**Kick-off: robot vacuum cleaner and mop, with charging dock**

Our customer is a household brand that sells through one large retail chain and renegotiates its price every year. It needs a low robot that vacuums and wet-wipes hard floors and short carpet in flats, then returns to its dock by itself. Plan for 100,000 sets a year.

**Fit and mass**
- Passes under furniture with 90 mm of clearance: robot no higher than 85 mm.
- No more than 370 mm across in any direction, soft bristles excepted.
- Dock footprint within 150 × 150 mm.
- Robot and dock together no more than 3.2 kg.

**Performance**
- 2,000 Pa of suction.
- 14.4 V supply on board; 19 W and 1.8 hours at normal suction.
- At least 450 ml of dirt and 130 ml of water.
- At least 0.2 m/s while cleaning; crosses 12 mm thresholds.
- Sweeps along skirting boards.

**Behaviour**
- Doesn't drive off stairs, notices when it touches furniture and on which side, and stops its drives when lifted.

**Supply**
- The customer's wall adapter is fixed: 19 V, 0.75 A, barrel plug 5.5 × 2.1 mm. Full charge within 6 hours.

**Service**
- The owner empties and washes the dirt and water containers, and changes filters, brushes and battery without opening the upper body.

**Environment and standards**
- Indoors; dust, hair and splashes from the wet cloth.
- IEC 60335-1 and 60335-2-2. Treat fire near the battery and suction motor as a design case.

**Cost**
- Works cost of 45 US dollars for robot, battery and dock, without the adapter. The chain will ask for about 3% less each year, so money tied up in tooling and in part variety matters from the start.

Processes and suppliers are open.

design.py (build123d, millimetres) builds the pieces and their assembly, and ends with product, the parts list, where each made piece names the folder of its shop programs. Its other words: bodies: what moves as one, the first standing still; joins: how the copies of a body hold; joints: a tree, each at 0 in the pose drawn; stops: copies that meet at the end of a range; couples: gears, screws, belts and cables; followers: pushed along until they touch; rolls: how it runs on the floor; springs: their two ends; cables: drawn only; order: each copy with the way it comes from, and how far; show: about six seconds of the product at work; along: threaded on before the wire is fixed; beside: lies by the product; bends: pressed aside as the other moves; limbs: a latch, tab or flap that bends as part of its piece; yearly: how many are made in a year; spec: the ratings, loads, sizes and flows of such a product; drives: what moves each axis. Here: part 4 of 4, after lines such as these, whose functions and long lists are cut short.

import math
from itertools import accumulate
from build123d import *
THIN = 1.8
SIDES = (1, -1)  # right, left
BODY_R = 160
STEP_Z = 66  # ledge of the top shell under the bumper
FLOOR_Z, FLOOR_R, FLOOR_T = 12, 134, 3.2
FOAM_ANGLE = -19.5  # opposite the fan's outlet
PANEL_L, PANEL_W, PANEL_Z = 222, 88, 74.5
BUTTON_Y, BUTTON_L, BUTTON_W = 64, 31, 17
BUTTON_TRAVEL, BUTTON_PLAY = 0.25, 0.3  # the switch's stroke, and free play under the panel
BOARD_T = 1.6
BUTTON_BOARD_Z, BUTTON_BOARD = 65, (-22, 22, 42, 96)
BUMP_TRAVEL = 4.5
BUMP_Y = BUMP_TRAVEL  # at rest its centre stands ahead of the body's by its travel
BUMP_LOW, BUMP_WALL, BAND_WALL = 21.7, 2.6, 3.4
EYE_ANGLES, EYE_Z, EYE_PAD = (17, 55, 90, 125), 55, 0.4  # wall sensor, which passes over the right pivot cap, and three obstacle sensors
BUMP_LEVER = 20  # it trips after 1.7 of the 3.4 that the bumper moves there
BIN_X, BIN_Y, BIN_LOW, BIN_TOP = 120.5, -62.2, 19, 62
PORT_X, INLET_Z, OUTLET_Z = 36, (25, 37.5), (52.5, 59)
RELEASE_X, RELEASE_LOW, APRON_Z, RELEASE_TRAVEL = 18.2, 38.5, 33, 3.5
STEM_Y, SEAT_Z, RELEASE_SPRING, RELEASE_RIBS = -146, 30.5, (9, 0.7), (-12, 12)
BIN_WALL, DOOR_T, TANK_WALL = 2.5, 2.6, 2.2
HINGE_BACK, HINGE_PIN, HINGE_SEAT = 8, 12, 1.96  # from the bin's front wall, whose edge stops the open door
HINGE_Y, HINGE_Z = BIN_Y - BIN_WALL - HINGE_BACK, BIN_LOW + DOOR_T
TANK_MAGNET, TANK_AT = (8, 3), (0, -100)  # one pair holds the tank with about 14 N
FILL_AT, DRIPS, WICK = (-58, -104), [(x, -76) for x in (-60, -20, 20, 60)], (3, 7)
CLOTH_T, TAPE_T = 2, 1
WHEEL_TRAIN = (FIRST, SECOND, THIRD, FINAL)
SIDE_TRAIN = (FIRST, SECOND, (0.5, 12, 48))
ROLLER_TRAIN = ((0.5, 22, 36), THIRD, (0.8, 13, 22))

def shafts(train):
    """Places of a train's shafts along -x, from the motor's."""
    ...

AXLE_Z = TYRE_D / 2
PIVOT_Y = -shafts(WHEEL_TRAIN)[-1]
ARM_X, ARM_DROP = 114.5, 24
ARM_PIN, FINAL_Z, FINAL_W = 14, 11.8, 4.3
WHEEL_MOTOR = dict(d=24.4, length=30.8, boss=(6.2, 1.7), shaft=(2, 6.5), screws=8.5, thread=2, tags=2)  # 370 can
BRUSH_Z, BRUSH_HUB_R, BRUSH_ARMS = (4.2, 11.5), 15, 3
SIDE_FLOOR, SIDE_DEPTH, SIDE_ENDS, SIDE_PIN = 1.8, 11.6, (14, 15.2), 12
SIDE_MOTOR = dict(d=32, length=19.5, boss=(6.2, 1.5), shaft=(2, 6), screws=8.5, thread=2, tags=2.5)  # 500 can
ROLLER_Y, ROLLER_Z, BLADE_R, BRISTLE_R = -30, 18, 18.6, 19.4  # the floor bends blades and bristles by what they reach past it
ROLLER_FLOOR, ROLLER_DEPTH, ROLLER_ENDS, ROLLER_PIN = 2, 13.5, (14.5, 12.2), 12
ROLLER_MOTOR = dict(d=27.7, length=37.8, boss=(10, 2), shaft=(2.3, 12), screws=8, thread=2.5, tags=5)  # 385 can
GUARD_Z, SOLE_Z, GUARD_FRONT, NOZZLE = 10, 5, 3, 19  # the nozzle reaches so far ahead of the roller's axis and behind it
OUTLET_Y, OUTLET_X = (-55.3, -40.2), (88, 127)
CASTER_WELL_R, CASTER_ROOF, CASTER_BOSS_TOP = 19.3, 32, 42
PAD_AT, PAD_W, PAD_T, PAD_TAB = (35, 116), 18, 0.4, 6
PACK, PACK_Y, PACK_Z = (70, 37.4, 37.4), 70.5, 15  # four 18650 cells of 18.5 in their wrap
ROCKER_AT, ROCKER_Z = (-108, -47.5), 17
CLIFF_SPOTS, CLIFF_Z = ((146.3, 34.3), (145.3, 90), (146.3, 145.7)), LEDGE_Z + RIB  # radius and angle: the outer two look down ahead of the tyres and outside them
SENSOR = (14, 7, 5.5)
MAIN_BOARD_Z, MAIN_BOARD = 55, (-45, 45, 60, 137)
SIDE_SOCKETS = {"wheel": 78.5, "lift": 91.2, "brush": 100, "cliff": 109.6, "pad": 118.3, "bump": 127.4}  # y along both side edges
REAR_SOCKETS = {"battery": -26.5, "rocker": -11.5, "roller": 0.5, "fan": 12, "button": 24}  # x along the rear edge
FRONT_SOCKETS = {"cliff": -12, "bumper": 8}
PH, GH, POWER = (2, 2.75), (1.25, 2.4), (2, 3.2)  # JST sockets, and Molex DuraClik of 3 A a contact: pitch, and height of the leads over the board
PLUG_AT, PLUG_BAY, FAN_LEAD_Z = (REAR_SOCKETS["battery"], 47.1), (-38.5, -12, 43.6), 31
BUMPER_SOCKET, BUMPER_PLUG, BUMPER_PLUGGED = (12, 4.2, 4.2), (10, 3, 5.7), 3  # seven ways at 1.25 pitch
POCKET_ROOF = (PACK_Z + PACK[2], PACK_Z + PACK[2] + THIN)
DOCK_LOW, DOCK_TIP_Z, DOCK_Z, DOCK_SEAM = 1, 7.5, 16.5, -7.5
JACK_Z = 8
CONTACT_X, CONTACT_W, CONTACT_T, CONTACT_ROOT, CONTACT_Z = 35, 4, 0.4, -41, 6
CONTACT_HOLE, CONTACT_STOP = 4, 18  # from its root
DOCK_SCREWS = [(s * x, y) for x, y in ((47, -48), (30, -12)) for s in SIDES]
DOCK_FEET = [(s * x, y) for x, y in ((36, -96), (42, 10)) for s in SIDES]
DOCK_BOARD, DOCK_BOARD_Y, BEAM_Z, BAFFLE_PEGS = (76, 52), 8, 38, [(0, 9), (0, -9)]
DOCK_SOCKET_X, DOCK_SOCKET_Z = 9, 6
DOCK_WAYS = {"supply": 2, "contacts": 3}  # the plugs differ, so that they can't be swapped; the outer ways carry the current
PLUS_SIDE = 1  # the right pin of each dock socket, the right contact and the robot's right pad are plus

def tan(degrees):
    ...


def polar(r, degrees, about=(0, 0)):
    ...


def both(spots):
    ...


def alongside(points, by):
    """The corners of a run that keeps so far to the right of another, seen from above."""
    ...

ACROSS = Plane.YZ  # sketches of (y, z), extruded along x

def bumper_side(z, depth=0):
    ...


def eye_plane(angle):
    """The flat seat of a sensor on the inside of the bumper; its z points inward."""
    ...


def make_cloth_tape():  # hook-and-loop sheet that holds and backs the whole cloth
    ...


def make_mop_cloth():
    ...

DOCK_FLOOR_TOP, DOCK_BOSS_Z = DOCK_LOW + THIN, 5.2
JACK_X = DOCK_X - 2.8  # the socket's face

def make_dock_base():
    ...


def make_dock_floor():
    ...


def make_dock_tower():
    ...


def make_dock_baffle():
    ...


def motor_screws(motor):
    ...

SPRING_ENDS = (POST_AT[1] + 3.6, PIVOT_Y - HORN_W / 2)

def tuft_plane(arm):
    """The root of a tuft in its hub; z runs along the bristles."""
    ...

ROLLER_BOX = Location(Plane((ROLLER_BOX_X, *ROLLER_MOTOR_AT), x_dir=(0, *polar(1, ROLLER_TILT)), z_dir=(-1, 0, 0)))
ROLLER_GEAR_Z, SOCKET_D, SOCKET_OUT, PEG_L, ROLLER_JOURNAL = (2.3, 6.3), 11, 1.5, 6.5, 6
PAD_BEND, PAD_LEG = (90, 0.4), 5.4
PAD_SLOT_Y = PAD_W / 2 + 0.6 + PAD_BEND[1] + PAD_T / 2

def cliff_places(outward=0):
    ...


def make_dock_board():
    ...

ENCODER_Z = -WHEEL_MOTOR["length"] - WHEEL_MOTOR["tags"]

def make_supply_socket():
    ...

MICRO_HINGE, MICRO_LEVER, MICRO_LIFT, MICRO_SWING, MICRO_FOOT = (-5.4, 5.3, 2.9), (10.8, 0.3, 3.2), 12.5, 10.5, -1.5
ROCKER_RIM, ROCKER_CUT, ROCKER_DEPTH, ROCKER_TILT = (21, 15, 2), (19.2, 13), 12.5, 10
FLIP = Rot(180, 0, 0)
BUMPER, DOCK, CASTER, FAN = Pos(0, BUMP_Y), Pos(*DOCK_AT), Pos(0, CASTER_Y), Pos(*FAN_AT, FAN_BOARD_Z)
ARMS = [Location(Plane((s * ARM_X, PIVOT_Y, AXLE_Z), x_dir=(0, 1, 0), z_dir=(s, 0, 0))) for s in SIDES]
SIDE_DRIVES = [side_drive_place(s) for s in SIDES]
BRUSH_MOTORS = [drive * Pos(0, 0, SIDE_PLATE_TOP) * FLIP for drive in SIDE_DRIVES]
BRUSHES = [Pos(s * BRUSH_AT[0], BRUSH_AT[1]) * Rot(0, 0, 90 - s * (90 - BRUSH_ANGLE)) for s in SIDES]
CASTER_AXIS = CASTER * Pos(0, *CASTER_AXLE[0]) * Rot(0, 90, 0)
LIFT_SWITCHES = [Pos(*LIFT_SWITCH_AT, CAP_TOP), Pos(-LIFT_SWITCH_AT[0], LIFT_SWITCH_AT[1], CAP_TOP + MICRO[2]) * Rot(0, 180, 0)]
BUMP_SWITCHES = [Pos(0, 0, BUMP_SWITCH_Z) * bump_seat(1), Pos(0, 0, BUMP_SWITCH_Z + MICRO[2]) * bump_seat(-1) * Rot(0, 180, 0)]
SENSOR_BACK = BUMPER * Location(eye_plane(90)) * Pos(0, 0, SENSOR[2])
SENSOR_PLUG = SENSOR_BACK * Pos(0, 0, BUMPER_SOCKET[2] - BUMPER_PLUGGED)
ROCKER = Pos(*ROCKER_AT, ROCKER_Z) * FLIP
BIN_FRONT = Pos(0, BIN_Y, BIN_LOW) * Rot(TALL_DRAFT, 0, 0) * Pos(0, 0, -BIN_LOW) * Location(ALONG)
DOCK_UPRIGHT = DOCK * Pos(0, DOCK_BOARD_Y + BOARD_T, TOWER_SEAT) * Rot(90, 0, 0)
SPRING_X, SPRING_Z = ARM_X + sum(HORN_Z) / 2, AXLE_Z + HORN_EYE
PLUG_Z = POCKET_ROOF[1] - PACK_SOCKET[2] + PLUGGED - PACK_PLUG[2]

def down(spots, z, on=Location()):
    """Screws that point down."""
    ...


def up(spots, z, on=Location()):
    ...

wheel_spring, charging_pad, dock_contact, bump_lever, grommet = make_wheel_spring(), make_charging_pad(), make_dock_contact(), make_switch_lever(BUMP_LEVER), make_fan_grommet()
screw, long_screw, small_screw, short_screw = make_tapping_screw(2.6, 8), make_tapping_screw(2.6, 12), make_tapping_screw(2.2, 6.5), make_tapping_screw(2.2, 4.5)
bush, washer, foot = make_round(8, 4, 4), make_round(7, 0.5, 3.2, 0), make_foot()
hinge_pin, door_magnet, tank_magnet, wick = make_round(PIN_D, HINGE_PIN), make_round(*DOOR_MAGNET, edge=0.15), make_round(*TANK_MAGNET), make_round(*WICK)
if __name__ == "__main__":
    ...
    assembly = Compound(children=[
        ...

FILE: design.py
        *[Pos(*TANK_AT, z) * tank_magnet for z in (BIN_LOW, BIN_LOW - TANK_MAGNET[1])],  # Tank magnet
        *[place * wick for place in down(DRIPS, CLOTH_T)],  # Wick
        Pos(0, 0, CLOTH_T) * make_cloth_tape(),  # Cloth tape-1
        Location() * make_mop_cloth(),  # Mop cloth-1

        DOCK * make_dock_base(),  # Dock base-1
        DOCK * make_dock_floor(),  # Dock floor-1
        DOCK * make_dock_tower(),  # Dock tower-1
        DOCK_UPRIGHT * make_dock_board(),  # Dock board-1
        DOCK_UPRIGHT * Pos(0, BEAM_Z, BOARD_T) * make_dock_baffle(),  # Dock baffle-1
        DOCK * Pos(JACK_X, 0, JACK_Z) * Location(ACROSS) * make_supply_socket(),  # Supply socket-1
        *[DOCK * Pos(s * CONTACT_X, CONTACT_ROOT, CONTACT_Z) * Rot(0, 0, -90) * dock_contact for s in SIDES],  # Dock contact
        *[place * short_screw for place in down(both([(CONTACT_X, CONTACT_ROOT - CONTACT_HOLE)]), CONTACT_Z + CONTACT_T, DOCK)],  # Contact screw
        *[place * small_screw for place in up(DOCK_SCREWS, DOCK_BOSS_Z - THIN, DOCK)],  # Dock screw
        *[place * foot for place in down(DOCK_FEET, DOCK_LOW, DOCK)],  # Dock foot
    ])


# ---------------------------------------------------------------- product

def named(name, first, last=None):
    return [f"{name}-{n}" for n in range(first, (last or first) + 1)]


def share(name, n, count):
    """The copies that belong to the right (1) or the left (2) side."""
    return named(name, (n - 1) * count + 1, n * count)


def point(place, *at):
    return [round(v, 3) for v in (place * Pos(*(at or (0, 0, 0)))).position]


def way(place, *along):
    return [round(v, 4) for v in (place * Pos(*(along or (0, 0, 1)))).position - place.position]


def made(material, finish, *names, **more):
    return {name: {"folder": name.lower().replace(" ", "_"), "material": material, "finish": finish, **more} for name in names}


def standard(size, *names):
    return {name: {"bought": size} for name in names}


def unit(bought, *parts):
    return {name: {"bought": bought, "material": material, "finish": finish, "grams": grams, **(more[0] if more else {})} for name, material, finish, grams, *more in parts}


def tapped(motor, pitch):
    return {"threads": [{"male": False, "d": motor["thread"], "pitch": pitch, "from": [x, y, 0], "to": [x, y, -3.5]} for x, y in motor_screws(motor)]}


def hinge(name, on, place, **more):
    """A joint about the z axis of a place; it moves the body of its own name."""
    return {"name": name, "type": "hinge", "on": on, "moves": name, "at": point(place), "axis": way(place), **more}


def slide(name, on, at, axis, travel, **more):
    return {"name": name, "type": "slide", "on": on, "moves": name, "at": at, "axis": axis, "range": [0, travel], **more}


def put(*copies, by=(0, 0, 1), travel=40, **more):
    return {"put": [c for copy in copies for c in ([copy] if isinstance(copy, str) else copy)], **(more or {"from": list(by), "travel": travel})}


def group(name, base, *steps):
    return {"group": name, "steps": [{"put": [base]}, *steps]}


def train(output, case, box, stages, gears):
    """Bodies, joints and couples of the shafts between a motor and the joint that it drives; gears: the copies on each shaft."""
    names = [f"{output} motor", *[f"{output} gear {k}" for k in range(1, len(stages))], output]
    return ({name: copies for name, copies in zip(names[:-1], gears)},
            [hinge(name, case, box * Pos(x, 0)) for name, x in zip(names, shafts(stages))],
            [{"follows": names[k], "drive": names[k + 1], "ratio": -wheel / pinion, "between": [gears[k][0], gears[k + 1][0]]} for k, (module, pinion, wheel) in enumerate(stages)])


BLACK, SMOKED, UNDER = "#1c1c1e plastic", "#141416 plastic", (0, 0, -1)
HANDS = ((1, "right", 1), (2, "left", -1))
MICROSWITCHES = {"Lift": "lever microswitch 13 x 6 with solder pins, 3 A, 0.8 N", "Bump": f"lever microswitch 13 x 6 with solder pins and a {BUMP_LEVER} mm lever, 3 A, 0.4 N, trips at half its swing"}

PIECES = {
    **made("PC-ABS V0", BLACK, "Chassis", "Battery door", "Scroll", "Duct", "Duct cover"),  # flame-retardant round the pack and the fan's motor
    **made("PC-ABS", BLACK, "Top shell", "Bumper", "Bumper strip", "Roller guard"),
    **made("PC-ABS", "#3a3a3c plastic", "Lid"),
    **made("PA6-GF30", BLACK, "Arm case", "Right arm cover", "Left arm cover", "Right pivot cap", "Left pivot cap"),
    **made("ABS", BLACK, "Brush hub", "Bin door", "Tank", "Tank lid", "Dock base", "Dock floor", "Dock baffle"),
    **made("ABS", "#f07818 plastic", "Release"),
    **made("PC-ABS V0", "light grey plastic", "Impeller", "Impeller shroud"),
    **made("PC", "#232326 plastic", "Panel", "Button"),
    **made("PC", SMOKED, "Bumper window", "Dock tower"),
    **made("PC", "#1a140e clear plastic", "Bin"),
    **made("PC", "clear", "Light guide"),
    **made("PP", BLACK, "Filter frame", "Filter lid"),
    **made("acetal (POM)", "white plastic", "Motor pinion", "Second gear", "Final gear", "Brush gear", "Roller gear"),
    **made("acetal (POM)", BLACK, "Wheel hub", "Caster fork", "Drive end", "Idle end"),
    **made("PA6", "ivory plastic", "First gear", "Third gear", "Roller pinion"),
    **made("PA6", BLACK, "Side case", "Side plate", "Roller case", "Roller cover", "Roller bearing", "Caster roller"),
    **made("PVC", "dark grey plastic", "Roller core"),
    **made("rubber", "black rubber", "Tyre", "Fender", "Roller blade", "Scraper", "Bin flap", "Tank plug"),
    **made("foam", "dark grey foam", "Sponge", "Bin gasket", "Battery pad", "Exhaust foam"),
    **made("fabric", "grey fabric", "Mop cloth"),
    **made("fabric", "black fabric", "Cloth tape"),
    **made("cold-heading steel C10C", "zinc steel", "Axle", "Caster stem"),
    **made("spring steel", "steel", "Wheel spring"),
    **made("stainless spring steel 302", "stainless steel", "Release spring"),  # it is washed with the bin
    **made("stainless spring steel 301", "stainless steel", "Bumper spring", flexible=True),
    **made("brass C260", "nickel", "Charging pad"),
    **made("phosphor bronze", "nickel", "Dock contact", flexible=True),
    **made("FR4", "green plastic", "Main board", "Button board", "Dock board"),
    **standard("TAPPING 2.6x8", "Shell screw", "Cap screw", "Post screw", "Side drive screw", "Lug screw", "Door screw", "Release screw"),
    **standard("TAPPING 2.6x12", "Scroll screw"),
    **standard("TAPPING 2.2x6.5", "Button board screw", "Strip screw", "Arm screw", "Side case screw", "Brush screw", "Roller cover screw", "Fan motor screw", "Main board screw", "Dock screw"),
    **standard("TAPPING 2.2x4.5", "Leaf screw", "Contact screw"),
    **standard("ISO7045 M2x4", "Wheel motor screw", "Brush motor screw"),  # bought with a locking patch
    **standard("ISO7045 M2.5x5", "Roller motor screw"),  # bought with a locking patch
    **standard(f"ISO2338 2x{ARM_PIN}", "Arm pin"),
    **standard(f"ISO2338 2x{SIDE_PIN}", "Side pin"),
    **standard(f"ISO2338 2x{ROLLER_PIN}", "Roller pin"),
    **standard("ISO7089 M3", "Post washer", "Release washer", "Scroll washer"),
    **standard("DIN6799 3.2", "Caster clip"),
    **standard("MAGNET 6x2", "Door magnet"),
    **standard("MAGNET 8x3", "Tank magnet"),
    **standard("FOOT 8x1", "Dock foot"),
    **unit(f"hardened knurled pin 2 x {HINGE_PIN}", ("Hinge pin", "stainless steel 420", "stainless steel", 0.3)),
    **unit("hardened knurled pin 2 x 18", ("Caster pin", "stainless steel 420", "stainless steel", 0.45)),
    **unit("sintered bronze bush 4 x 8 x 4", ("Axle bush", "sintered bronze SINT-A50, oil-soaked", "bronze", 1)),
    **unit("brushed DC motor 370, 12 V, 5600 rpm, stall 0.018 N m at 1.1 A, with knurled shaft and eight-pole Hall encoder", ("Wheel motor", "steel", "zinc steel", 50, tapped(WHEEL_MOTOR, 0.4)),
           ("Wheel motor shaft", "steel", "steel", 1), ("Encoder board", "FR4", "green plastic", 1.5), ("Encoder magnet", "ferrite", "dark grey plastic", 1.5)),
    **unit("brushed DC motor 500, 12 V, 6000 rpm, stall 0.012 N m at 0.8 A, with knurled shaft", ("Brush motor", "steel", "zinc steel", 44, tapped(SIDE_MOTOR, 0.4)), ("Brush motor shaft", "steel", "steel", 0.7)),
    **unit("brushed DC motor 385, 12 V, 9500 rpm, stall 0.05 N m at 4.3 A, with knurled shaft", ("Roller motor", "steel", "zinc steel", 74, tapped(ROLLER_MOTOR, 0.45)), ("Roller motor shaft", "steel", "steel", 1.6)),
    **unit("brushless fan motor 24 mm on its driver board, 14.4 V 18 W, 18000 rpm, knurled shaft in two ball bearings", ("Fan stator", "steel", "green plastic", 24), ("Fan rotor", "steel", "zinc steel", 16)),
    **unit("lithium-ion pack 4S 18650, 14.4 V 2600 mAh, with protection board and thermistor", ("Battery", "lithium-ion cells", "blue plastic", 213)),
    **unit("wire-to-wire socket with panel ears, five ways at 2.0 pitch, 3 A", ("Battery socket", "PA6", "white plastic", 0.7)),
    **unit("keyed crimp plug with a long grip, five ways at 2.0 pitch, 3 A", ("Battery plug", "PA6", "white plastic", 0.7)),
    **unit("top-entry socket, seven ways at 1.25 pitch, 1 A", ("Bumper socket", "PA6", "white plastic", 0.2)),
    **unit("keyed crimp plug, seven ways at 1.25 pitch, 1 A", ("Bumper plug", "PA6", "white plastic", 0.15)),
    **unit("vibration grommet 7 x 5 for a 2 mm plate, with a steel sleeve for an M2.5 screw", ("Fan grommet", "rubber", "black rubber", 0.3)),
    **unit("infrared reflective sensor module 14 x 7, 3.3 V 20 mA", ("Cliff sensor", "pbt", "black plastic", 0.8)),
    **unit("infrared proximity sensor module 14 x 7 with 38 kHz receiver, 3.3 V 20 mA", ("Obstacle sensor", "pbt", "black plastic", 0.8)),
    **{name: piece for use, kind in MICROSWITCHES.items() for name, piece in unit(kind, (f"{use} switch", "pbt", "black plastic", 0.5), (f"{use} lever", "stainless steel 301", "stainless steel", 0.1)).items()},
    **unit("tactile switch 6 x 6 x 4.3, surface mount, 1.6 N", ("Tactile switch", "pbt", "black plastic", 0.25), ("Tactile plunger", "pbt", "black plastic", 0.03)),
    **unit("snap-in rocker switch 21 x 15, 6 A, with tabs 4.8", ("Power switch", "PA6", "black plastic", 3.5), ("Power rocker", "PA6", "black plastic", 0.7)),
    **unit("DC barrel socket 5.5 x 2.1 with solder tags, 24 V 2.5 A", ("Supply socket", "pbt", "black plastic", 1.7)),
    **unit("tuft of nylon bristles 0.15, 2.6 x 62", ("Tuft", "nylon bristles", "black plastic", 0.26)),
    **unit("nylon strip brush with a T back, 136 long", ("Bristle strip", "nylon bristles", "light grey plastic", 3.5)),
    **unit("nylon filter mesh, 80 threads an inch", ("Mesh", "fabric", "white fabric", 0.5)),
    **unit("pleated fine filter E10, 105 x 48 x 5", ("Fine filter", "felt", "white fabric", 5)),
    **unit("polyester felt wick 3 x 7", ("Wick", "felt", "white fabric", 0.02)),
    **unit("self-adhesive lip strip 4 x 3 of soft EPDM foam, 6 kPa at a quarter's squeeze", ("Door seal", "foam", "black foam", 0.8)),
}

BODIES, JOINS, JOINTS, STOPS, COUPLES, FOLLOWERS, SPRINGS, DRIVES = {"chassis": ["Chassis-1"]}, [], [], [], [], [], [], []
SIDE_STEPS, MODULES, BRUSH_STEPS = [], [], []


def add_train(*given):
    bodies, joints, couples = train(*given)
    BODIES.update(bodies)
    JOINTS.extend(joints)
    COUPLES.extend(couples)


for n, hand, s in HANDS:
    out, inward, arm, wheel, brush = (s, 0, 0), (-s, 0, 0), f"{hand} arm", f"{hand} wheel", f"{hand} brush"
    case, cover, cap = f"Arm case-{n}", f"{hand.title()} arm cover-1", f"{hand.title()} pivot cap-1"
    motor = [f"{name}-{n}" for name in ("Wheel motor", "Encoder board", "Wheel motor shaft", "Encoder magnet")]
    gears = [f"{name}-{n}" for name in ("Motor pinion", "First gear", "Second gear", "Third gear", "Final gear")]
    axle_copy, hub_copy, tyre_copy = f"Axle-{n}", f"Wheel hub-{n}", f"Tyre-{n}"
    BODIES[arm] = [case, cover, *motor[:2], *share("Arm screw", n, 3), *share("Wheel motor screw", n, 2), *share("Arm pin", n, 3), *share("Axle bush", n, 2)]
    BODIES[wheel] = [gears[4], axle_copy, hub_copy, tyre_copy]
    JOINTS.append(hinge(arm, "chassis", Pos(s * ARM_X, PIVOT_Y, AXLE_Z) * Rot(0, 90, 0), range=[0, ARM_DROP], lifted=True))
    add_train(wheel, arm, ARMS[n - 1], WHEEL_TRAIN, [[gears[0], *motor[2:]], *[[gear] for gear in gears[1:]]])
    STOPS += [{"joint": arm, "at": angle, "between": [cover, cap]} for angle in (0, ARM_DROP)]
    SPRINGS.append({"copy": f"Wheel spring-{n}", "from": ["chassis", [s * SPRING_X, SPRING_ENDS[0], SPRING_Z]], "to": [arm, [s * SPRING_X, SPRING_ENDS[1], SPRING_Z]]})
    DRIVES.append({"joint": wheel, "by": [motor[0], motor[2]], "rated": 0.15, "peak": 0.38, "speed": 480})
    JOINS += [[copy, case, "press"] for copy in share("Arm pin", n, 3) + share("Axle bush", n, 2)]
    JOINS += [[gears[0], motor[2], "press"], [gears[4], axle_copy, "press"], [hub_copy, axle_copy, "press"], [tyre_copy, hub_copy, "snap"], [f"Lift switch-{n}", cap, "glue"], [f"Bump switch-{n}", "Chassis-1", "glue"]]
    for use, places, presser in (("Lift", LIFT_SWITCHES, cover), ("Bump", BUMP_SWITCHES, "Bumper-1")):
        lever = f"{hand} {use.lower()} lever"
        BODIES[lever] = [f"{use} lever-{n}"]
        JOINTS.append(hinge(lever, "chassis", places[n - 1] * Pos(*MICRO_HINGE) * FLIP, range=[0, MICRO_SWING]))
        FOLLOWERS.append({"joint": lever, "between": [f"{use} lever-{n}", presser], "toward": -1})
    MODULES += [
        group(f"{hand} tyre", hub_copy, put(tyre_copy, by=inward)),
        group(arm, case, put(f"Axle bush-{2 * n - 1}", by=inward), put(f"Axle bush-{2 * n}", by=out), put(motor, by=inward), put(share("Wheel motor screw", n, 2), by=out), put(share("Arm pin", n, 3), by=out),
              *[put(gear, by=out) for gear in gears], put(axle_copy, by=out), put(f"@{hand} tyre", by=inward), put(cover, by=out), put(share("Arm screw", n, 3), by=out))]
    SIDE_STEPS += [put(f"@{arm}", travel=80), put(cap), put(share("Cap screw", n, 3)), put(f"Lift switch-{n}", f"Lift lever-{n}"), put(f"Wheel spring-{n}"), put(f"Post washer-{n}"), put(f"Post screw-{n}")]

    motor = [f"Brush motor-{n}", f"Brush motor shaft-{n}"]
    gears = [f"Motor pinion-{n + 2}", *named("First gear", 2 * n + 1, 2 * n + 2), f"Brush gear-{n}"]
    BODIES[brush] = [gears[3], f"Brush hub-{n}", f"Brush screw-{n}", *share("Tuft", n, BRUSH_ARMS)]
    add_train(brush, "chassis", SIDE_DRIVES[n - 1], SIDE_TRAIN, [[gears[0], motor[1]], *[[gear] for gear in gears[1:]]])
    DRIVES.append({"joint": brush, "by": motor, "rated": 0.04, "peak": 0.2, "speed": 870})
    JOINS += [[gears[0], motor[1], "press"], *[[pin, f"Side case-{n}", "press"] for pin in share("Side pin", n, 2)], *[[copy, f"Brush hub-{n}", "glue"] for copy in share("Tuft", n, BRUSH_ARMS)]]
    MODULES += [
        group(f"{brush} motor", f"Side plate-{n}", put(motor), put(share("Brush motor screw", n, 2), by=UNDER), put(gears[0], by=UNDER)),
        group(f"{brush} drive", f"Side case-{n}", put(share("Side pin", n, 2)), *[put(gear) for gear in gears[:0:-1]], put(f"@{brush} motor"), put(share("Side case screw", n, 2))),
        group(brush, f"Brush hub-{n}", *[put(copy, by=way(BRUSHES[n - 1] * Location(tuft_plane(k)))) for k, copy in enumerate(share("Tuft", n, BRUSH_ARMS))])]
    SIDE_STEPS[:0] = [put(f"@{brush} drive", travel=70), put(share("Side drive screw", n, 3))]
    BRUSH_STEPS += [put(f"@{brush}", by=UNDER), put(f"Brush screw-{n}", by=UNDER)]

ROLLER_GEAR_COPIES = ["Roller pinion-1", "Second gear-3", "Third gear-3", "Roller gear-1"]
add_train("roller", "chassis", ROLLER_BOX, ROLLER_TRAIN, [[ROLLER_GEAR_COPIES[0], "Roller motor shaft-1"], *[[gear] for gear in ROLLER_GEAR_COPIES[1:]]])
FILTERS = ["Mesh-1", "Sponge-1", "Fine filter-1"]
BODIES.update({
    "roller": ["Roller gear-1", "Roller core-1", "Drive end-1", "Idle end-1", *named("Roller blade", 1, 2), *named("Bristle strip", 1, 2)],
    "fan": ["Fan rotor-1", "Impeller-1", "Impeller shroud-1"],
    "caster": ["Caster fork-1", "Caster stem-1", "Caster clip-1", "Caster pin-1"],
    "caster roller": ["Caster roller-1"],
    "bumper": ["Bumper-1", "Bumper window-1", "Fender-1", "Bumper strip-1", *named("Strip screw", 1, 6), *named("Obstacle sensor", 1, 4), "Bumper socket-1", "Bumper plug-1"],
    "button": ["Button-1", "Tactile plunger-1"],
    "power rocker": ["Power rocker-1"],
    "bin": ["Bin-1", "Filter frame-1", "Filter lid-1", *FILTERS, "Bin flap-1", "Bin gasket-1", "Release spring-1", *named("Door magnet", 3, 4)],
    "release": ["Release-1", "Release washer-1", "Release screw-1"],
    "bin door": ["Bin door-1", "Door seal-1", *named("Hinge pin", 1, 2), *named("Door magnet", 1, 2), "Tank magnet-1"],
    "tank": ["Tank-1", "Tank lid-1", "Tank plug-1", "Mop cloth-1", "Tank magnet-2", *named("Wick", 1, 4), "Cloth tape-1"],
})
BIN_OUT, TANK_OFF, DOOR_OPEN = 130, 30, round(2 * math.degrees(math.atan(HINGE_BACK / DOOR_T)))
LEFT, RIGHT, REAR, FRONT = (-1, 0, 0), (1, 0, 0), (0, -1, 0), (0, 1, 0)
JOINTS += [
    hinge("fan", "chassis", FAN),
    hinge("caster", "chassis", CASTER * Pos(0, 0, CASTER_ROOF)),
    hinge("caster roller", "caster", CASTER_AXIS),
    hinge("power rocker", "chassis", ROCKER * Pos(0, 0, 1) * Rot(90, 0, 0), range=[0, 2 * ROCKER_TILT], holds_by=["Power switch-1", "Power rocker-1"]),
    slide("bumper", "chassis", [0, BODY_R, STEP_Z], list(REAR), BUMP_TRAVEL),  # struck on one flank it also slips sideways along the far ridge, and trips the near switch alone
    slide("button", "chassis", [0, BUTTON_Y, PANEL_Z], list(UNDER), BUTTON_TRAVEL, range=[-BUTTON_PLAY, BUTTON_TRAVEL], holds_by=["Tactile switch-1", "Tactile plunger-1"]),
    slide("bin", "chassis", [0, BIN_Y, BIN_LOW], list(REAR), BIN_OUT, comes_out=True, after={"release": RELEASE_TRAVEL}, holds_by=["Release-1", "Top shell-1"]),
    slide("release", "bin", [0, STEM_Y, SEAT_Z], list(UNDER), RELEASE_TRAVEL),
    hinge("bin door", "bin", Pos(0, HINGE_Y, HINGE_Z) * Rot(0, 90, 0), range=[0, DOOR_OPEN], lifted=True, after={"release": RELEASE_TRAVEL, "bin": BIN_OUT, "tank": TANK_OFF}, holds_by=["Door magnet-1", "Door magnet-3"]),
    slide("tank", "bin door", [*TANK_AT, BIN_LOW], list(UNDER), TANK_OFF, comes_out=True, lifted=True, holds_by=["Tank magnet-1", "Tank magnet-2"]),
]
STOPS += [
    {"joint": "bumper", "at": 0, "between": ["Bumper-1", "Top shell-1"]}, {"joint": "bumper", "at": BUMP_TRAVEL, "between": ["Bumper-1", "Chassis-1"]},
    {"joint": "button", "at": -BUTTON_PLAY, "between": ["Button-1", "Panel-1"]}, {"joint": "button", "at": BUTTON_TRAVEL, "between": ["Tactile plunger-1", "Tactile switch-1"]},
    {"joint": "release", "at": 0, "between": ["Release washer-1", "Bin-1"]}, {"joint": "release", "at": RELEASE_TRAVEL, "between": ["Release-1", "Bin-1"]},
    {"joint": "bin", "at": 0, "between": ["Bin gasket-1", "Chassis-1"]},
]
SPRINGS.append({"copy": "Release spring-1", "from": ["bin", [0, STEM_Y, SEAT_Z]], "to": ["release", [0, STEM_Y, RELEASE_LOW]]})
DRIVES += [{"joint": "roller", "by": ["Roller motor-1", "Roller motor shaft-1"], "rated": 0.04, "peak": 0.12, "speed": 7200},
           {"joint": "fan", "by": ["Fan stator-1", "Fan rotor-1"], "rated": 0.007, "peak": 0.02, "speed": 108000}]
JOINS += [[a, b, how] for how, b, those in (
    ("glue", "Top shell-1", ["Lid-1", "Panel-1", "Exhaust foam-1"]), ("glue", "Panel-1", ["Light guide-1"]), ("solder", "Button board-1", ["Tactile switch-1"]),
    ("glue", "Bumper-1", ["Bumper window-1", "Fender-1", *named("Obstacle sensor", 1, 4)]), ("solder", "Obstacle sensor-3", ["Bumper socket-1"]), ("press", "Bumper socket-1", ["Bumper plug-1"]),
    ("glue", "Chassis-1", [*named("Cliff sensor", 1, 3), *named("Charging pad", 1, 2), "Battery socket-1"]), ("press", "Battery socket-1", ["Battery plug-1"]), ("snap", "Chassis-1", ["Power switch-1", "Roller guard-1"]),
    ("glue", "Roller guard-1", ["Scraper-1"]), ("glue", "Battery door-1", ["Battery pad-1"]),
    ("press", "Roller case-1", named("Roller pin", 1, 2)), ("press", "Roller motor shaft-1", ["Roller pinion-1"]), ("press", "Roller core-1", ["Drive end-1", "Idle end-1"]),
    ("weld", "Duct-1", ["Scroll-1", "Duct cover-1"]), ("weld", "Impeller-1", ["Impeller shroud-1"]), ("press", "Fan rotor-1", ["Impeller-1"]),  # the welds are ultrasonic
    ("press", "Scroll-1", named("Fan grommet", 1, 3)),
    ("press", "Caster fork-1", ["Caster stem-1", "Caster pin-1"]), ("snap", "Caster stem-1", ["Caster clip-1"]),
    ("press", "Bin-1", ["Filter frame-1", "Filter lid-1"]), ("glue", "Bin-1", ["Bin flap-1", "Bin gasket-1", *named("Door magnet", 3, 4)]),
    ("press", "Bin door-1", named("Hinge pin", 1, 2)), ("glue", "Bin door-1", ["Door seal-1", *named("Door magnet", 1, 2), "Tank magnet-1"]),
    ("weld", "Tank lid-1", ["Tank-1"]), ("press", "Tank lid-1", ["Tank plug-1"]), ("glue", "Tank lid-1", ["Tank magnet-2"]), ("press", "Tank-1", named("Wick", 1, 4)), ("glue", "Tank-1", ["Cloth tape-1"]),
    ("sew", "Mop cloth-1", ["Cloth tape-1"]),  # only the loop half is sewn on: the cloth peels off the hook half for washing
    ("glue", "Dock base-1", ["Dock tower-1"]), ("glue", "Dock board-1", ["Dock baffle-1"]), ("glue", "Dock floor-1", ["Supply socket-1", *named("Dock foot", 1, 4)]),
) for a in those]

ORDER = [
    *MODULES,
    group("roller drive", "Roller case-1", put("Roller motor-1", "Roller motor shaft-1", by=RIGHT), put(named("Roller motor screw", 1, 2), by=LEFT), put(named("Roller pin", 1, 2), by=LEFT),
          *[put(gear, by=LEFT) for gear in ROLLER_GEAR_COPIES[::-1]], put("Roller cover-1", by=LEFT), put(named("Roller cover screw", 1, 3), by=LEFT)),
    group("roller", "Roller core-1", put(named("Roller blade", 1, 2), named("Bristle strip", 1, 2), by=RIGHT, travel=140), put("Drive end-1", by=LEFT), put("Idle end-1", by=RIGHT), put("Roller bearing-1", by=RIGHT)),
    group("guard", "Roller guard-1", put("Scraper-1", by=UNDER)),
    group("impeller", "Impeller-1", put("Impeller shroud-1")),
    group("fan", "Scroll-1", put("Fan stator-1", "Fan rotor-1", by=UNDER), put(named("Fan motor screw", 1, 3), by=UNDER), put("@impeller"),  # the rotor is spun here, and balanced by trimming the shroud's rim
          put("Duct-1"), put("Duct cover-1"), put(named("Fan grommet", 1, 3), by=UNDER)),
    group("caster", "Caster fork-1", put("Caster stem-1"), put("Caster roller-1", by=UNDER), put("Caster pin-1", by=RIGHT)),
    group("panel", "Panel-1", put("Light guide-1", by=UNDER), put("Button-1", by=UNDER)),
    group("button board", "Button board-1", put("Tactile switch-1", "Tactile plunger-1")),
    group("top", "Top shell-1", put("@panel"), put("Lid-1"), put("@button board", by=UNDER), put(named("Button board screw", 1, 2), by=UNDER), put("Exhaust foam-1", by=(*polar(-1, FOAM_ANGLE), 0), travel=10)),
    group("bumper", "Bumper-1", put("Bumper window-1", by=FRONT), put("Fender-1", by=FRONT), *[put(f"Obstacle sensor-{k}", by=way(Location(eye_plane(angle))), travel=20) for k, angle in enumerate(EYE_ANGLES, 1)],
          *[put(copy, by=way(SENSOR_BACK), travel=20) for copy in ("Bumper socket-1", "Bumper plug-1")]),  # its lead reaches 100 mm out of the nose
    group("battery door", "Battery door-1", put("Battery pad-1")),
    group("filter", "Filter frame-1", *[put(layer) for layer in FILTERS]),
    group("tank lid", "Tank lid-1", put("Tank magnet-2"), put("Tank plug-1")),
    group("tank", "Tank-1", put("@tank lid"), put(named("Wick", 1, 4), by=UNDER), put("Cloth tape-1", by=UNDER), put("Mop cloth-1", by=UNDER)),
    group("bin door", "Bin door-1", put(named("Door magnet", 1, 2)), put("Tank magnet-1", by=UNDER), put("Door seal-1", in_place="wound")),  # the strip is stuck on round the rim
    group("bin", "Bin-1", put("Release spring-1"), put("Release-1"), put("Release washer-1", by=UNDER), put("Release screw-1", by=UNDER), put("Bin flap-1", path=[[0, -3, 0], [0, 0, -40]]),
          put("Bin gasket-1", by=FRONT), put(named("Door magnet", 3, 4), by=UNDER), put("@bin door", by=UNDER), put("Hinge pin-1", by=RIGHT), put("Hinge pin-2", by=LEFT), put("@filter"), put("Filter lid-1"), put("@tank", by=UNDER)),
    group("dock floor", "Dock floor-1", put(named("Dock contact", 1, 2)), put(named("Contact screw", 1, 2)), put("Supply socket-1"), put(named("Dock foot", 1, 4), by=UNDER)),
    group("beacon", "Dock board-1", put("Dock baffle-1", by=REAR)),
    group("dock", "Dock base-1", put("@dock floor", by=UNDER), put(named("Dock screw", 1, 4), by=UNDER), put("@beacon"), put("Dock tower-1", travel=60)),  # the leads are plugged in above the base, before the board goes down
    {"put": ["Chassis-1"]},
    put(named("Charging pad", 1, 2), by=UNDER), put("Power switch-1", "Power rocker-1", by=UNDER), put("Battery socket-1", by=UNDER, travel=50), put(named("Cliff sensor", 1, 3)),
    put("Bumper spring-1", by=FRONT), put("Leaf screw-1", by=FRONT),
    put("@caster", by=UNDER), put("Caster clip-1", by=REAR, travel=8),
    put("@roller drive", path=[[0.2 - SOCKET_OUT, 0, 0], [0, 0, 70]]), put(named("Lug screw", 1, 2)),
    *SIDE_STEPS, *[put(f"Bump switch-{n}", f"Bump lever-{n}") for n in (1, 2)],
    put("@fan", travel=60), put(named("Scroll washer", 1, 3)), put(named("Scroll screw", 1, 3)), put("Main board-1"), put(named("Main board screw", 1, 4)),
    put("@bin", by=REAR, travel=BIN_OUT), put("@top", travel=70), put(named("Shell screw", 1, 6), by=UNDER, travel=60),
    put("@bumper", path=[[0, 0, 3.5], [0, 180, 0]]), put("Bumper strip-1", by=UNDER), put(named("Strip screw", 1, 6), by=UNDER),
    put("Battery plug-1", by=UNDER, travel=50), put("Battery-1", by=UNDER, travel=50), put("@battery door", by=UNDER), put(named("Door screw", 1, 2), by=UNDER),
    put("@roller", path=[[PEG_L + 0.1, 0, 0], [0, 0, -50]]), put("@guard", turn={"at": [0, GUARD_FRONT, FLOOR_Z], "axis": list(RIGHT), "angle": 35}, path=[[0, 0, -40]]), *BRUSH_STEPS,
    put("@dock"),
]

BEND = 3.6  # radius of a lead's bends, in diameters
RED, DARK, GREY, YELLOW = "red plastic", "black plastic", "grey plastic", "yellow plastic"
DECK_RUN = 62.5  # the height at which leads cross the others


def cable(d, finish, marks):
    return {"d": d, "finish": finish, "through": [[body, [round(v, 2) for v in at], [round(v, 3) for v in heading]] for body, at, heading in marks]}


def lead(d, finish, *corners, to="chassis"):
    """A lead in straight runs with rounded corners; its last bend is left free where it ends on a moving body."""
    corners = [Vector(*corner) for corner in corners]
    runs = [(b - a).normalized() for a, b in zip(corners, corners[1:])]
    marks = [("chassis", corners[0], runs[0])]
    for corner, before, after in zip(corners[1:], runs, runs[1:]):
        reach = BEND * d * tan(before.get_angle(after) / 2)
        marks += [("chassis", corner - before * reach, before), ("chassis", corner + after * reach, after)]
    return cable(d, finish, marks[:None if to == "chassis" else -2] + [(to, corners[-1], runs[-1])])


def plug(series, edge, along, out, pin=0):
    """A pin of a socket on the main board, and the first corner straight ahead of it."""
    (pitch, high), (x0, x1, y0, y1) = series, MAIN_BOARD
    along, z = along + pin * pitch, MAIN_BOARD_Z + BOARD_T + high
    return [{RIGHT: (x1 + k, along, z), LEFT: (x0 - k, along, z), REAR: (along, y0 - k, z), FRONT: (along, y1 + k, z)}[edge] for k in (-1, out)]


def drop(at, z):
    """Straight down on to a terminal, from a height."""
    return (*at[:2], z), at


def ribbon(start, end):
    """The flat cable from one sensor to the next, along the inside of the bumper."""
    r, half = bumper_side(EYE_Z, BAND_WALL + 1.85), math.degrees(SENSOR[0] / 2 / BODY_R)
    angles = [start + half + k * (end - start - 2 * half) / 3 for k in range(4)]
    return cable(1, GREY, [("bumper", (*polar(r, angle, (0, BUMP_Y)), EYE_Z), (*polar(1, angle + 90), 0)) for angle in angles])


# Rails
#   pack: 14.4 V, 2600 mAh, protected at 6 A -> five wires, with a plug under the battery door -> 5 A fuse -> four wires -> rocker switch, which cuts all drives -> VM, 2.4 A in all
#     pack and rocker have two wires and two 3 A contacts to each pole
#   3.3 V, 0.3 A: step-down converter, fed by a diode each from VM and from the pads, for controller, gyro, encoders, sensors and button board
#   19 V, 0.6 A: wall adapter -> dock socket -> dock board -> contacts -> pads, plus on the right -> diode -> MAX1873T charger, 0.6 A up to 16.8 V -> fuse -> pack
#     it starts by itself, on a flat pack too; the controller reads its current and the thermistor, and stops it
# Drives; the controller pulses the 12 V motors, so that they get no more than that
#   each wheel motor: DRV8870 bridge, held to 0.6 A; two wires, and four cores for the encoder's supply and two channels
#   each side brush motor: AO3400A switch with a flyback diode and a shunt, cut at 0.5 A, which is 0.2 N m at the brush; two wires
#   roller motor: AO3400A switch with a flyback diode and a shunt, cut at 2 A; two wires
#   fan: its own driver on VM, 1.3 A; four wires, with speed command and pulse
# Inputs
#   three cliff sensors: four cores each; four bumper sensors: one flat cable, with a plug at each end; lift and bump switches: two wires each; button and lamp: four wires side by side, way 1 to way 4, long enough to lift the top shell
PH_Z, GH_Z = [MAIN_BOARD_Z + BOARD_T + high for pitch, high in (PH, GH)]
PAIR = ((RED, -0.5), (DARK, 0.5))
FOUR = ((RED, -1.5), (DARK, -0.5), (YELLOW, 0.5), (GREY, 1.5))
WHEEL_LEADS = ((1.1, RED, -2.5), (1.1, DARK, -1.5), (2, GREY, 1))
CLIFF_TOPS = [point(place, 0, 0, CLIFF_Z + SENSOR[2]) for place in cliff_places()]
PAD_TOP = FLOOR_Z + PAD_BEND[1] + PAD_LEG
PACK_WIRES = [(pin, finish, PLUG_AT[0] + pin * PH[0]) for pin, finish in enumerate((DARK, DARK, YELLOW, RED, RED), -2)]
PACK_SIDE, LOOP_Z = PACK_Y - PACK[1] / 2, 16  # the loop lets the pack come out before it is unplugged
BUTTON_RUN = [*plug(GH, REAR, REAR_SOCKETS["button"], 18), (62, 8, GH_Z), (75, 21, 63), (60, 33, 64.5), (18, 33, 64.5), *[(0, y, BUTTON_BOARD_Z + BOARD_T + GH[1]) for y in (33, BUTTON_BOARD[2])]]

CABLES = [
    *[lead(1.2, finish, *plug(POWER, REAR, PLUG_AT[0], MAIN_BOARD[2] - PLUG_AT[1], pin), (x, PLUG_AT[1], POCKET_ROOF[1])) for pin, finish, x in PACK_WIRES],
    *[lead(1.2, finish, (x, PLUG_AT[1], PLUG_Z), (x, PLUG_AT[1], LOOP_Z), *[(x + 7.8, PACK_SIDE - 0.65, z) for z in (LOOP_Z, POCKET_ROOF[0] - 5.5)], (x + 7.8, PACK_SIDE + 2.1, POCKET_ROOF[0] - 3.5)) for pin, finish, x in PACK_WIRES],  # the pack's own lead
    *[lead(1.4, RED, *plug(POWER, REAR, REAR_SOCKETS["rocker"], 18 + pin, pin), (-50 + 2 * pin, 20, 57), (-80 + 2 * pin, ROCKER_AT[1] - y, z), *drop(point(ROCKER, x, y, -ROCKER_DEPTH - 7.5), z))
      for pin, x, y, z in ((-1.5, 0, -1.2, 56), (-0.5, 0, 1.2, 56), (0.5, 7, -1.2, 52), (1.5, 7, 1.2, 52))],
    *[lead(1.4, finish, *plug(PH, REAR, REAR_SOCKETS["roller"], 14 + 2 * pin, pin), (-27 + 6 * pin, 28, PH_Z), *drop(point(ROLLER_BOX, -pin * ROLLER_MOTOR["d"] * 2 / 3, 0, -ROLLER_MOTOR["length"] - 4), PH_Z)) for finish, pin in PAIR],
    *[lead(1.3, finish, *plug(PH, REAR, REAR_SOCKETS["fan"], 13.5, pin), *[(REAR_SOCKETS["fan"] + 1.6 * pin, y, FAN_LEAD_Z) for y in (46.5, 33)], *drop(point(FAN, *polar(18.5, 118 - 6 * pin), 0), FAN_LEAD_Z)) for finish, pin in FOUR],
    *[lead(0.9, finish, *alongside(BUTTON_RUN, -GH[0] * pin)) for finish, pin in FOUR],
    lead(2, GREY, *plug(GH, FRONT, FRONT_SOCKETS["cliff"], 9.5), (-3, *CLIFF_TOPS[1][1:])),
    lead(1, GREY, *plug(GH, FRONT, FRONT_SOCKETS["bumper"], 4.5), (17, 141.5, 47), (17, 100, 47), (7, 100, 47), (7, 122, 47), (0, 134, 51),  # a service loop under the board
         *[point(SENSOR_PLUG, 0, 0, BUMPER_PLUG[2] + out) for out in (6, 0)], to="bumper"),
    *[ribbon(*angles) for angles in zip(EYE_ANGLES, EYE_ANGLES[1:])],
]
for n, hand, s in HANDS:
    edge, wheel_leads = (s, 0, 0), [(d, finish, s * pin) for d, finish, pin in WHEEL_LEADS]
    CABLES += [
        *[lead(d, finish, *plug(PH, edge, SIDE_SOCKETS["wheel"], 8 + pin, pin), (s * (70 + pin), 70 + 1.5 * pin, PH_Z), *drop(point(ARMS[n - 1], GH[0] * pin, s * 11, ENCODER_Z - 3), PH_Z), to=f"{hand} arm") for d, finish, pin in wheel_leads],
        lead(2, GREY, *plug(GH, edge, SIDE_SOCKETS["cliff"], 32), *drop(CLIFF_TOPS[2 * n - 2], GH_Z)),
        lead(1, RED if s == PLUS_SIDE else DARK, *plug(GH, edge, SIDE_SOCKETS["pad"], 8, 0.5), (s * 52, 122, 27), *drop((s * PAD_AT[0], PAD_AT[1] + PAD_SLOT_Y, PAD_TOP), 27))]
    for finish, pin, terminal in zip((RED, DARK)[::s], (-0.5, 0.5), (-5.08, 0)):
        tag = point(BRUSH_MOTORS[n - 1], pin * SIDE_MOTOR["d"] * 2 / 3, 0, -SIDE_MOTOR["length"] - 1.5)
        CABLES += [
            lead(1.2, finish, *plug(PH, edge, SIDE_SOCKETS["brush"], 3, pin), *[(s * 60, 96, PH_Z)] * (pin < 0), tag),
            lead(1, finish, *plug(GH, edge, SIDE_SOCKETS["lift"], 7 + 2 * pin, pin), (s * (62 + pin), 85 + pin, DECK_RUN), *drop(point(LIFT_SWITCHES[n - 1], terminal, MICRO_FOOT - 3, MICRO_HINGE[2] + s * 0.6), DECK_RUN)),
            lead(1, finish, *plug(GH, edge, SIDE_SOCKETS["bump"], 10, -pin), *drop(point(BUMP_SWITCHES[n - 1], terminal, MICRO_FOOT - 3, MICRO_HINGE[2] + s * 0.6), GH_Z))]
for finish, s in ((RED, PLUS_SIDE), (DARK, -PLUS_SIDE)):  # the dock's leads lie in loops, 40 mm longer than their way
    supply, contacts = [point(DOCK_UPRIGHT, k * DOCK_SOCKET_X + s * (ways - 1) * PH[0] / 2, DOCK_SOCKET_Z, BOARD_T + PH[1]) for k, ways in zip(SIDES, DOCK_WAYS.values())]
    high, low, pin = JACK_Z + 2, CONTACT_Z + CONTACT_T + 0.6, s * PH[0] / 2
    to_socket = [(DOCK_SOCKET_X + pin, -22 + pin), (23 - pin, -22 + pin), (23 - pin, 2 * pin), (JACK_X - 17.5, 2 * pin)]
    to_contact = [(2 * pin - DOCK_SOCKET_X, 17), (s * 21, 17), (s * 21, -26), (s * CONTACT_X, CONTACT_ROOT + 9), (s * CONTACT_X, CONTACT_ROOT - 0.8)]
    CABLES += [lead(1.3, finish, start, (*start[:2], z), *[point(DOCK, x, y, z) for x, y in run]) for start, run, z in ((supply, to_socket, high), (contacts, to_contact, low))]

FLAP_OPEN = 60
FLOWS = [  # floor to bin; filters to exhaust; the mop's water to a wick. Filters, foam and wicks are porous, and each flow ends at them
    {"of": "air", "bar": 0.02, "in": [0, ROLLER_Y - 15, FLOOR_Z + 1], "out": [20, -100, 32], "open": {"flap": FLAP_OPEN}, "bore": 3},
    {"of": "air", "bar": 0.02, "in": [0, -90, sum(OUTLET_Z) / 2], "out": [OUTLET_X[1] - 2, sum(OUTLET_Y) / 2, 49], "bore": 3},
    {"of": "water", "bar": 0, "in": [*FILL_AT, 9], "out": [*DRIPS[0], CLOTH_T + WICK[1] + 1], "bore": 1},
]

product = {
    "name": "Robot vacuum and mop with its dock",
    "yearly": 100000,
    "pieces": PIECES,
    "bodies": BODIES,
    "joins": JOINS,
    "joints": JOINTS,
    "stops": STOPS,
    "couples": COUPLES,
    "followers": FOLLOWERS,
    "springs": SPRINGS,
    "limbs": [{"name": "flap", "of": "Bin flap-1", "box": [[-PORT_X - 3, INLET_Z[0] - 1, -1], [PORT_X + 3, INLET_Z[1], 1.5]], "at": point(BIN_FRONT, 0, INLET_Z[1], BIN_WALL + 0.25), "axis": list(LEFT), "range": [0, FLAP_OPEN]}],
    "bends": [["Bumper spring-1", "Bumper-1"], ["Bumper spring-1", "Fender-1"]],
    "drives": DRIVES,
    "rolls": {"along": list(FRONT), "wheels": [["right wheel", "Tyre-1"], ["left wheel", "Tyre-2"], ["caster roller", "Caster roller-1"]]},
    "cables": CABLES,
    "order": ORDER,
    "beside": ["Dock floor-1", *named("Dock foot", 1, 4)],  # the whole dock stands by itself at the wall, and is no part of the chassis
    "show": [{"move": {"button": BUTTON_TRAVEL}, "seconds": 0.3}, {"move": {"button": 0}, "seconds": 0.3},
             {"move": {"roll": 300, "right brush": 1080, "left brush": -1080, "roller": 2160, "fan": 7200}, "seconds": 3.5, "steady": True},
             {"move": {"bumper": BUMP_TRAVEL}, "seconds": 0.3}, {"move": {"bumper": 0}, "seconds": 0.3},
             {"move": {"release": RELEASE_TRAVEL}, "seconds": 0.4}, {"move": {"bin": BIN_OUT}, "seconds": 1.2}],
    "spec": {"grams": 2820, "volts": 14.4, "watts": 19, "run_hours": 1.8, "flows": FLOWS},  # the mass is an estimate: 2.7 kg, and the dock; watts and hours at normal suction
}
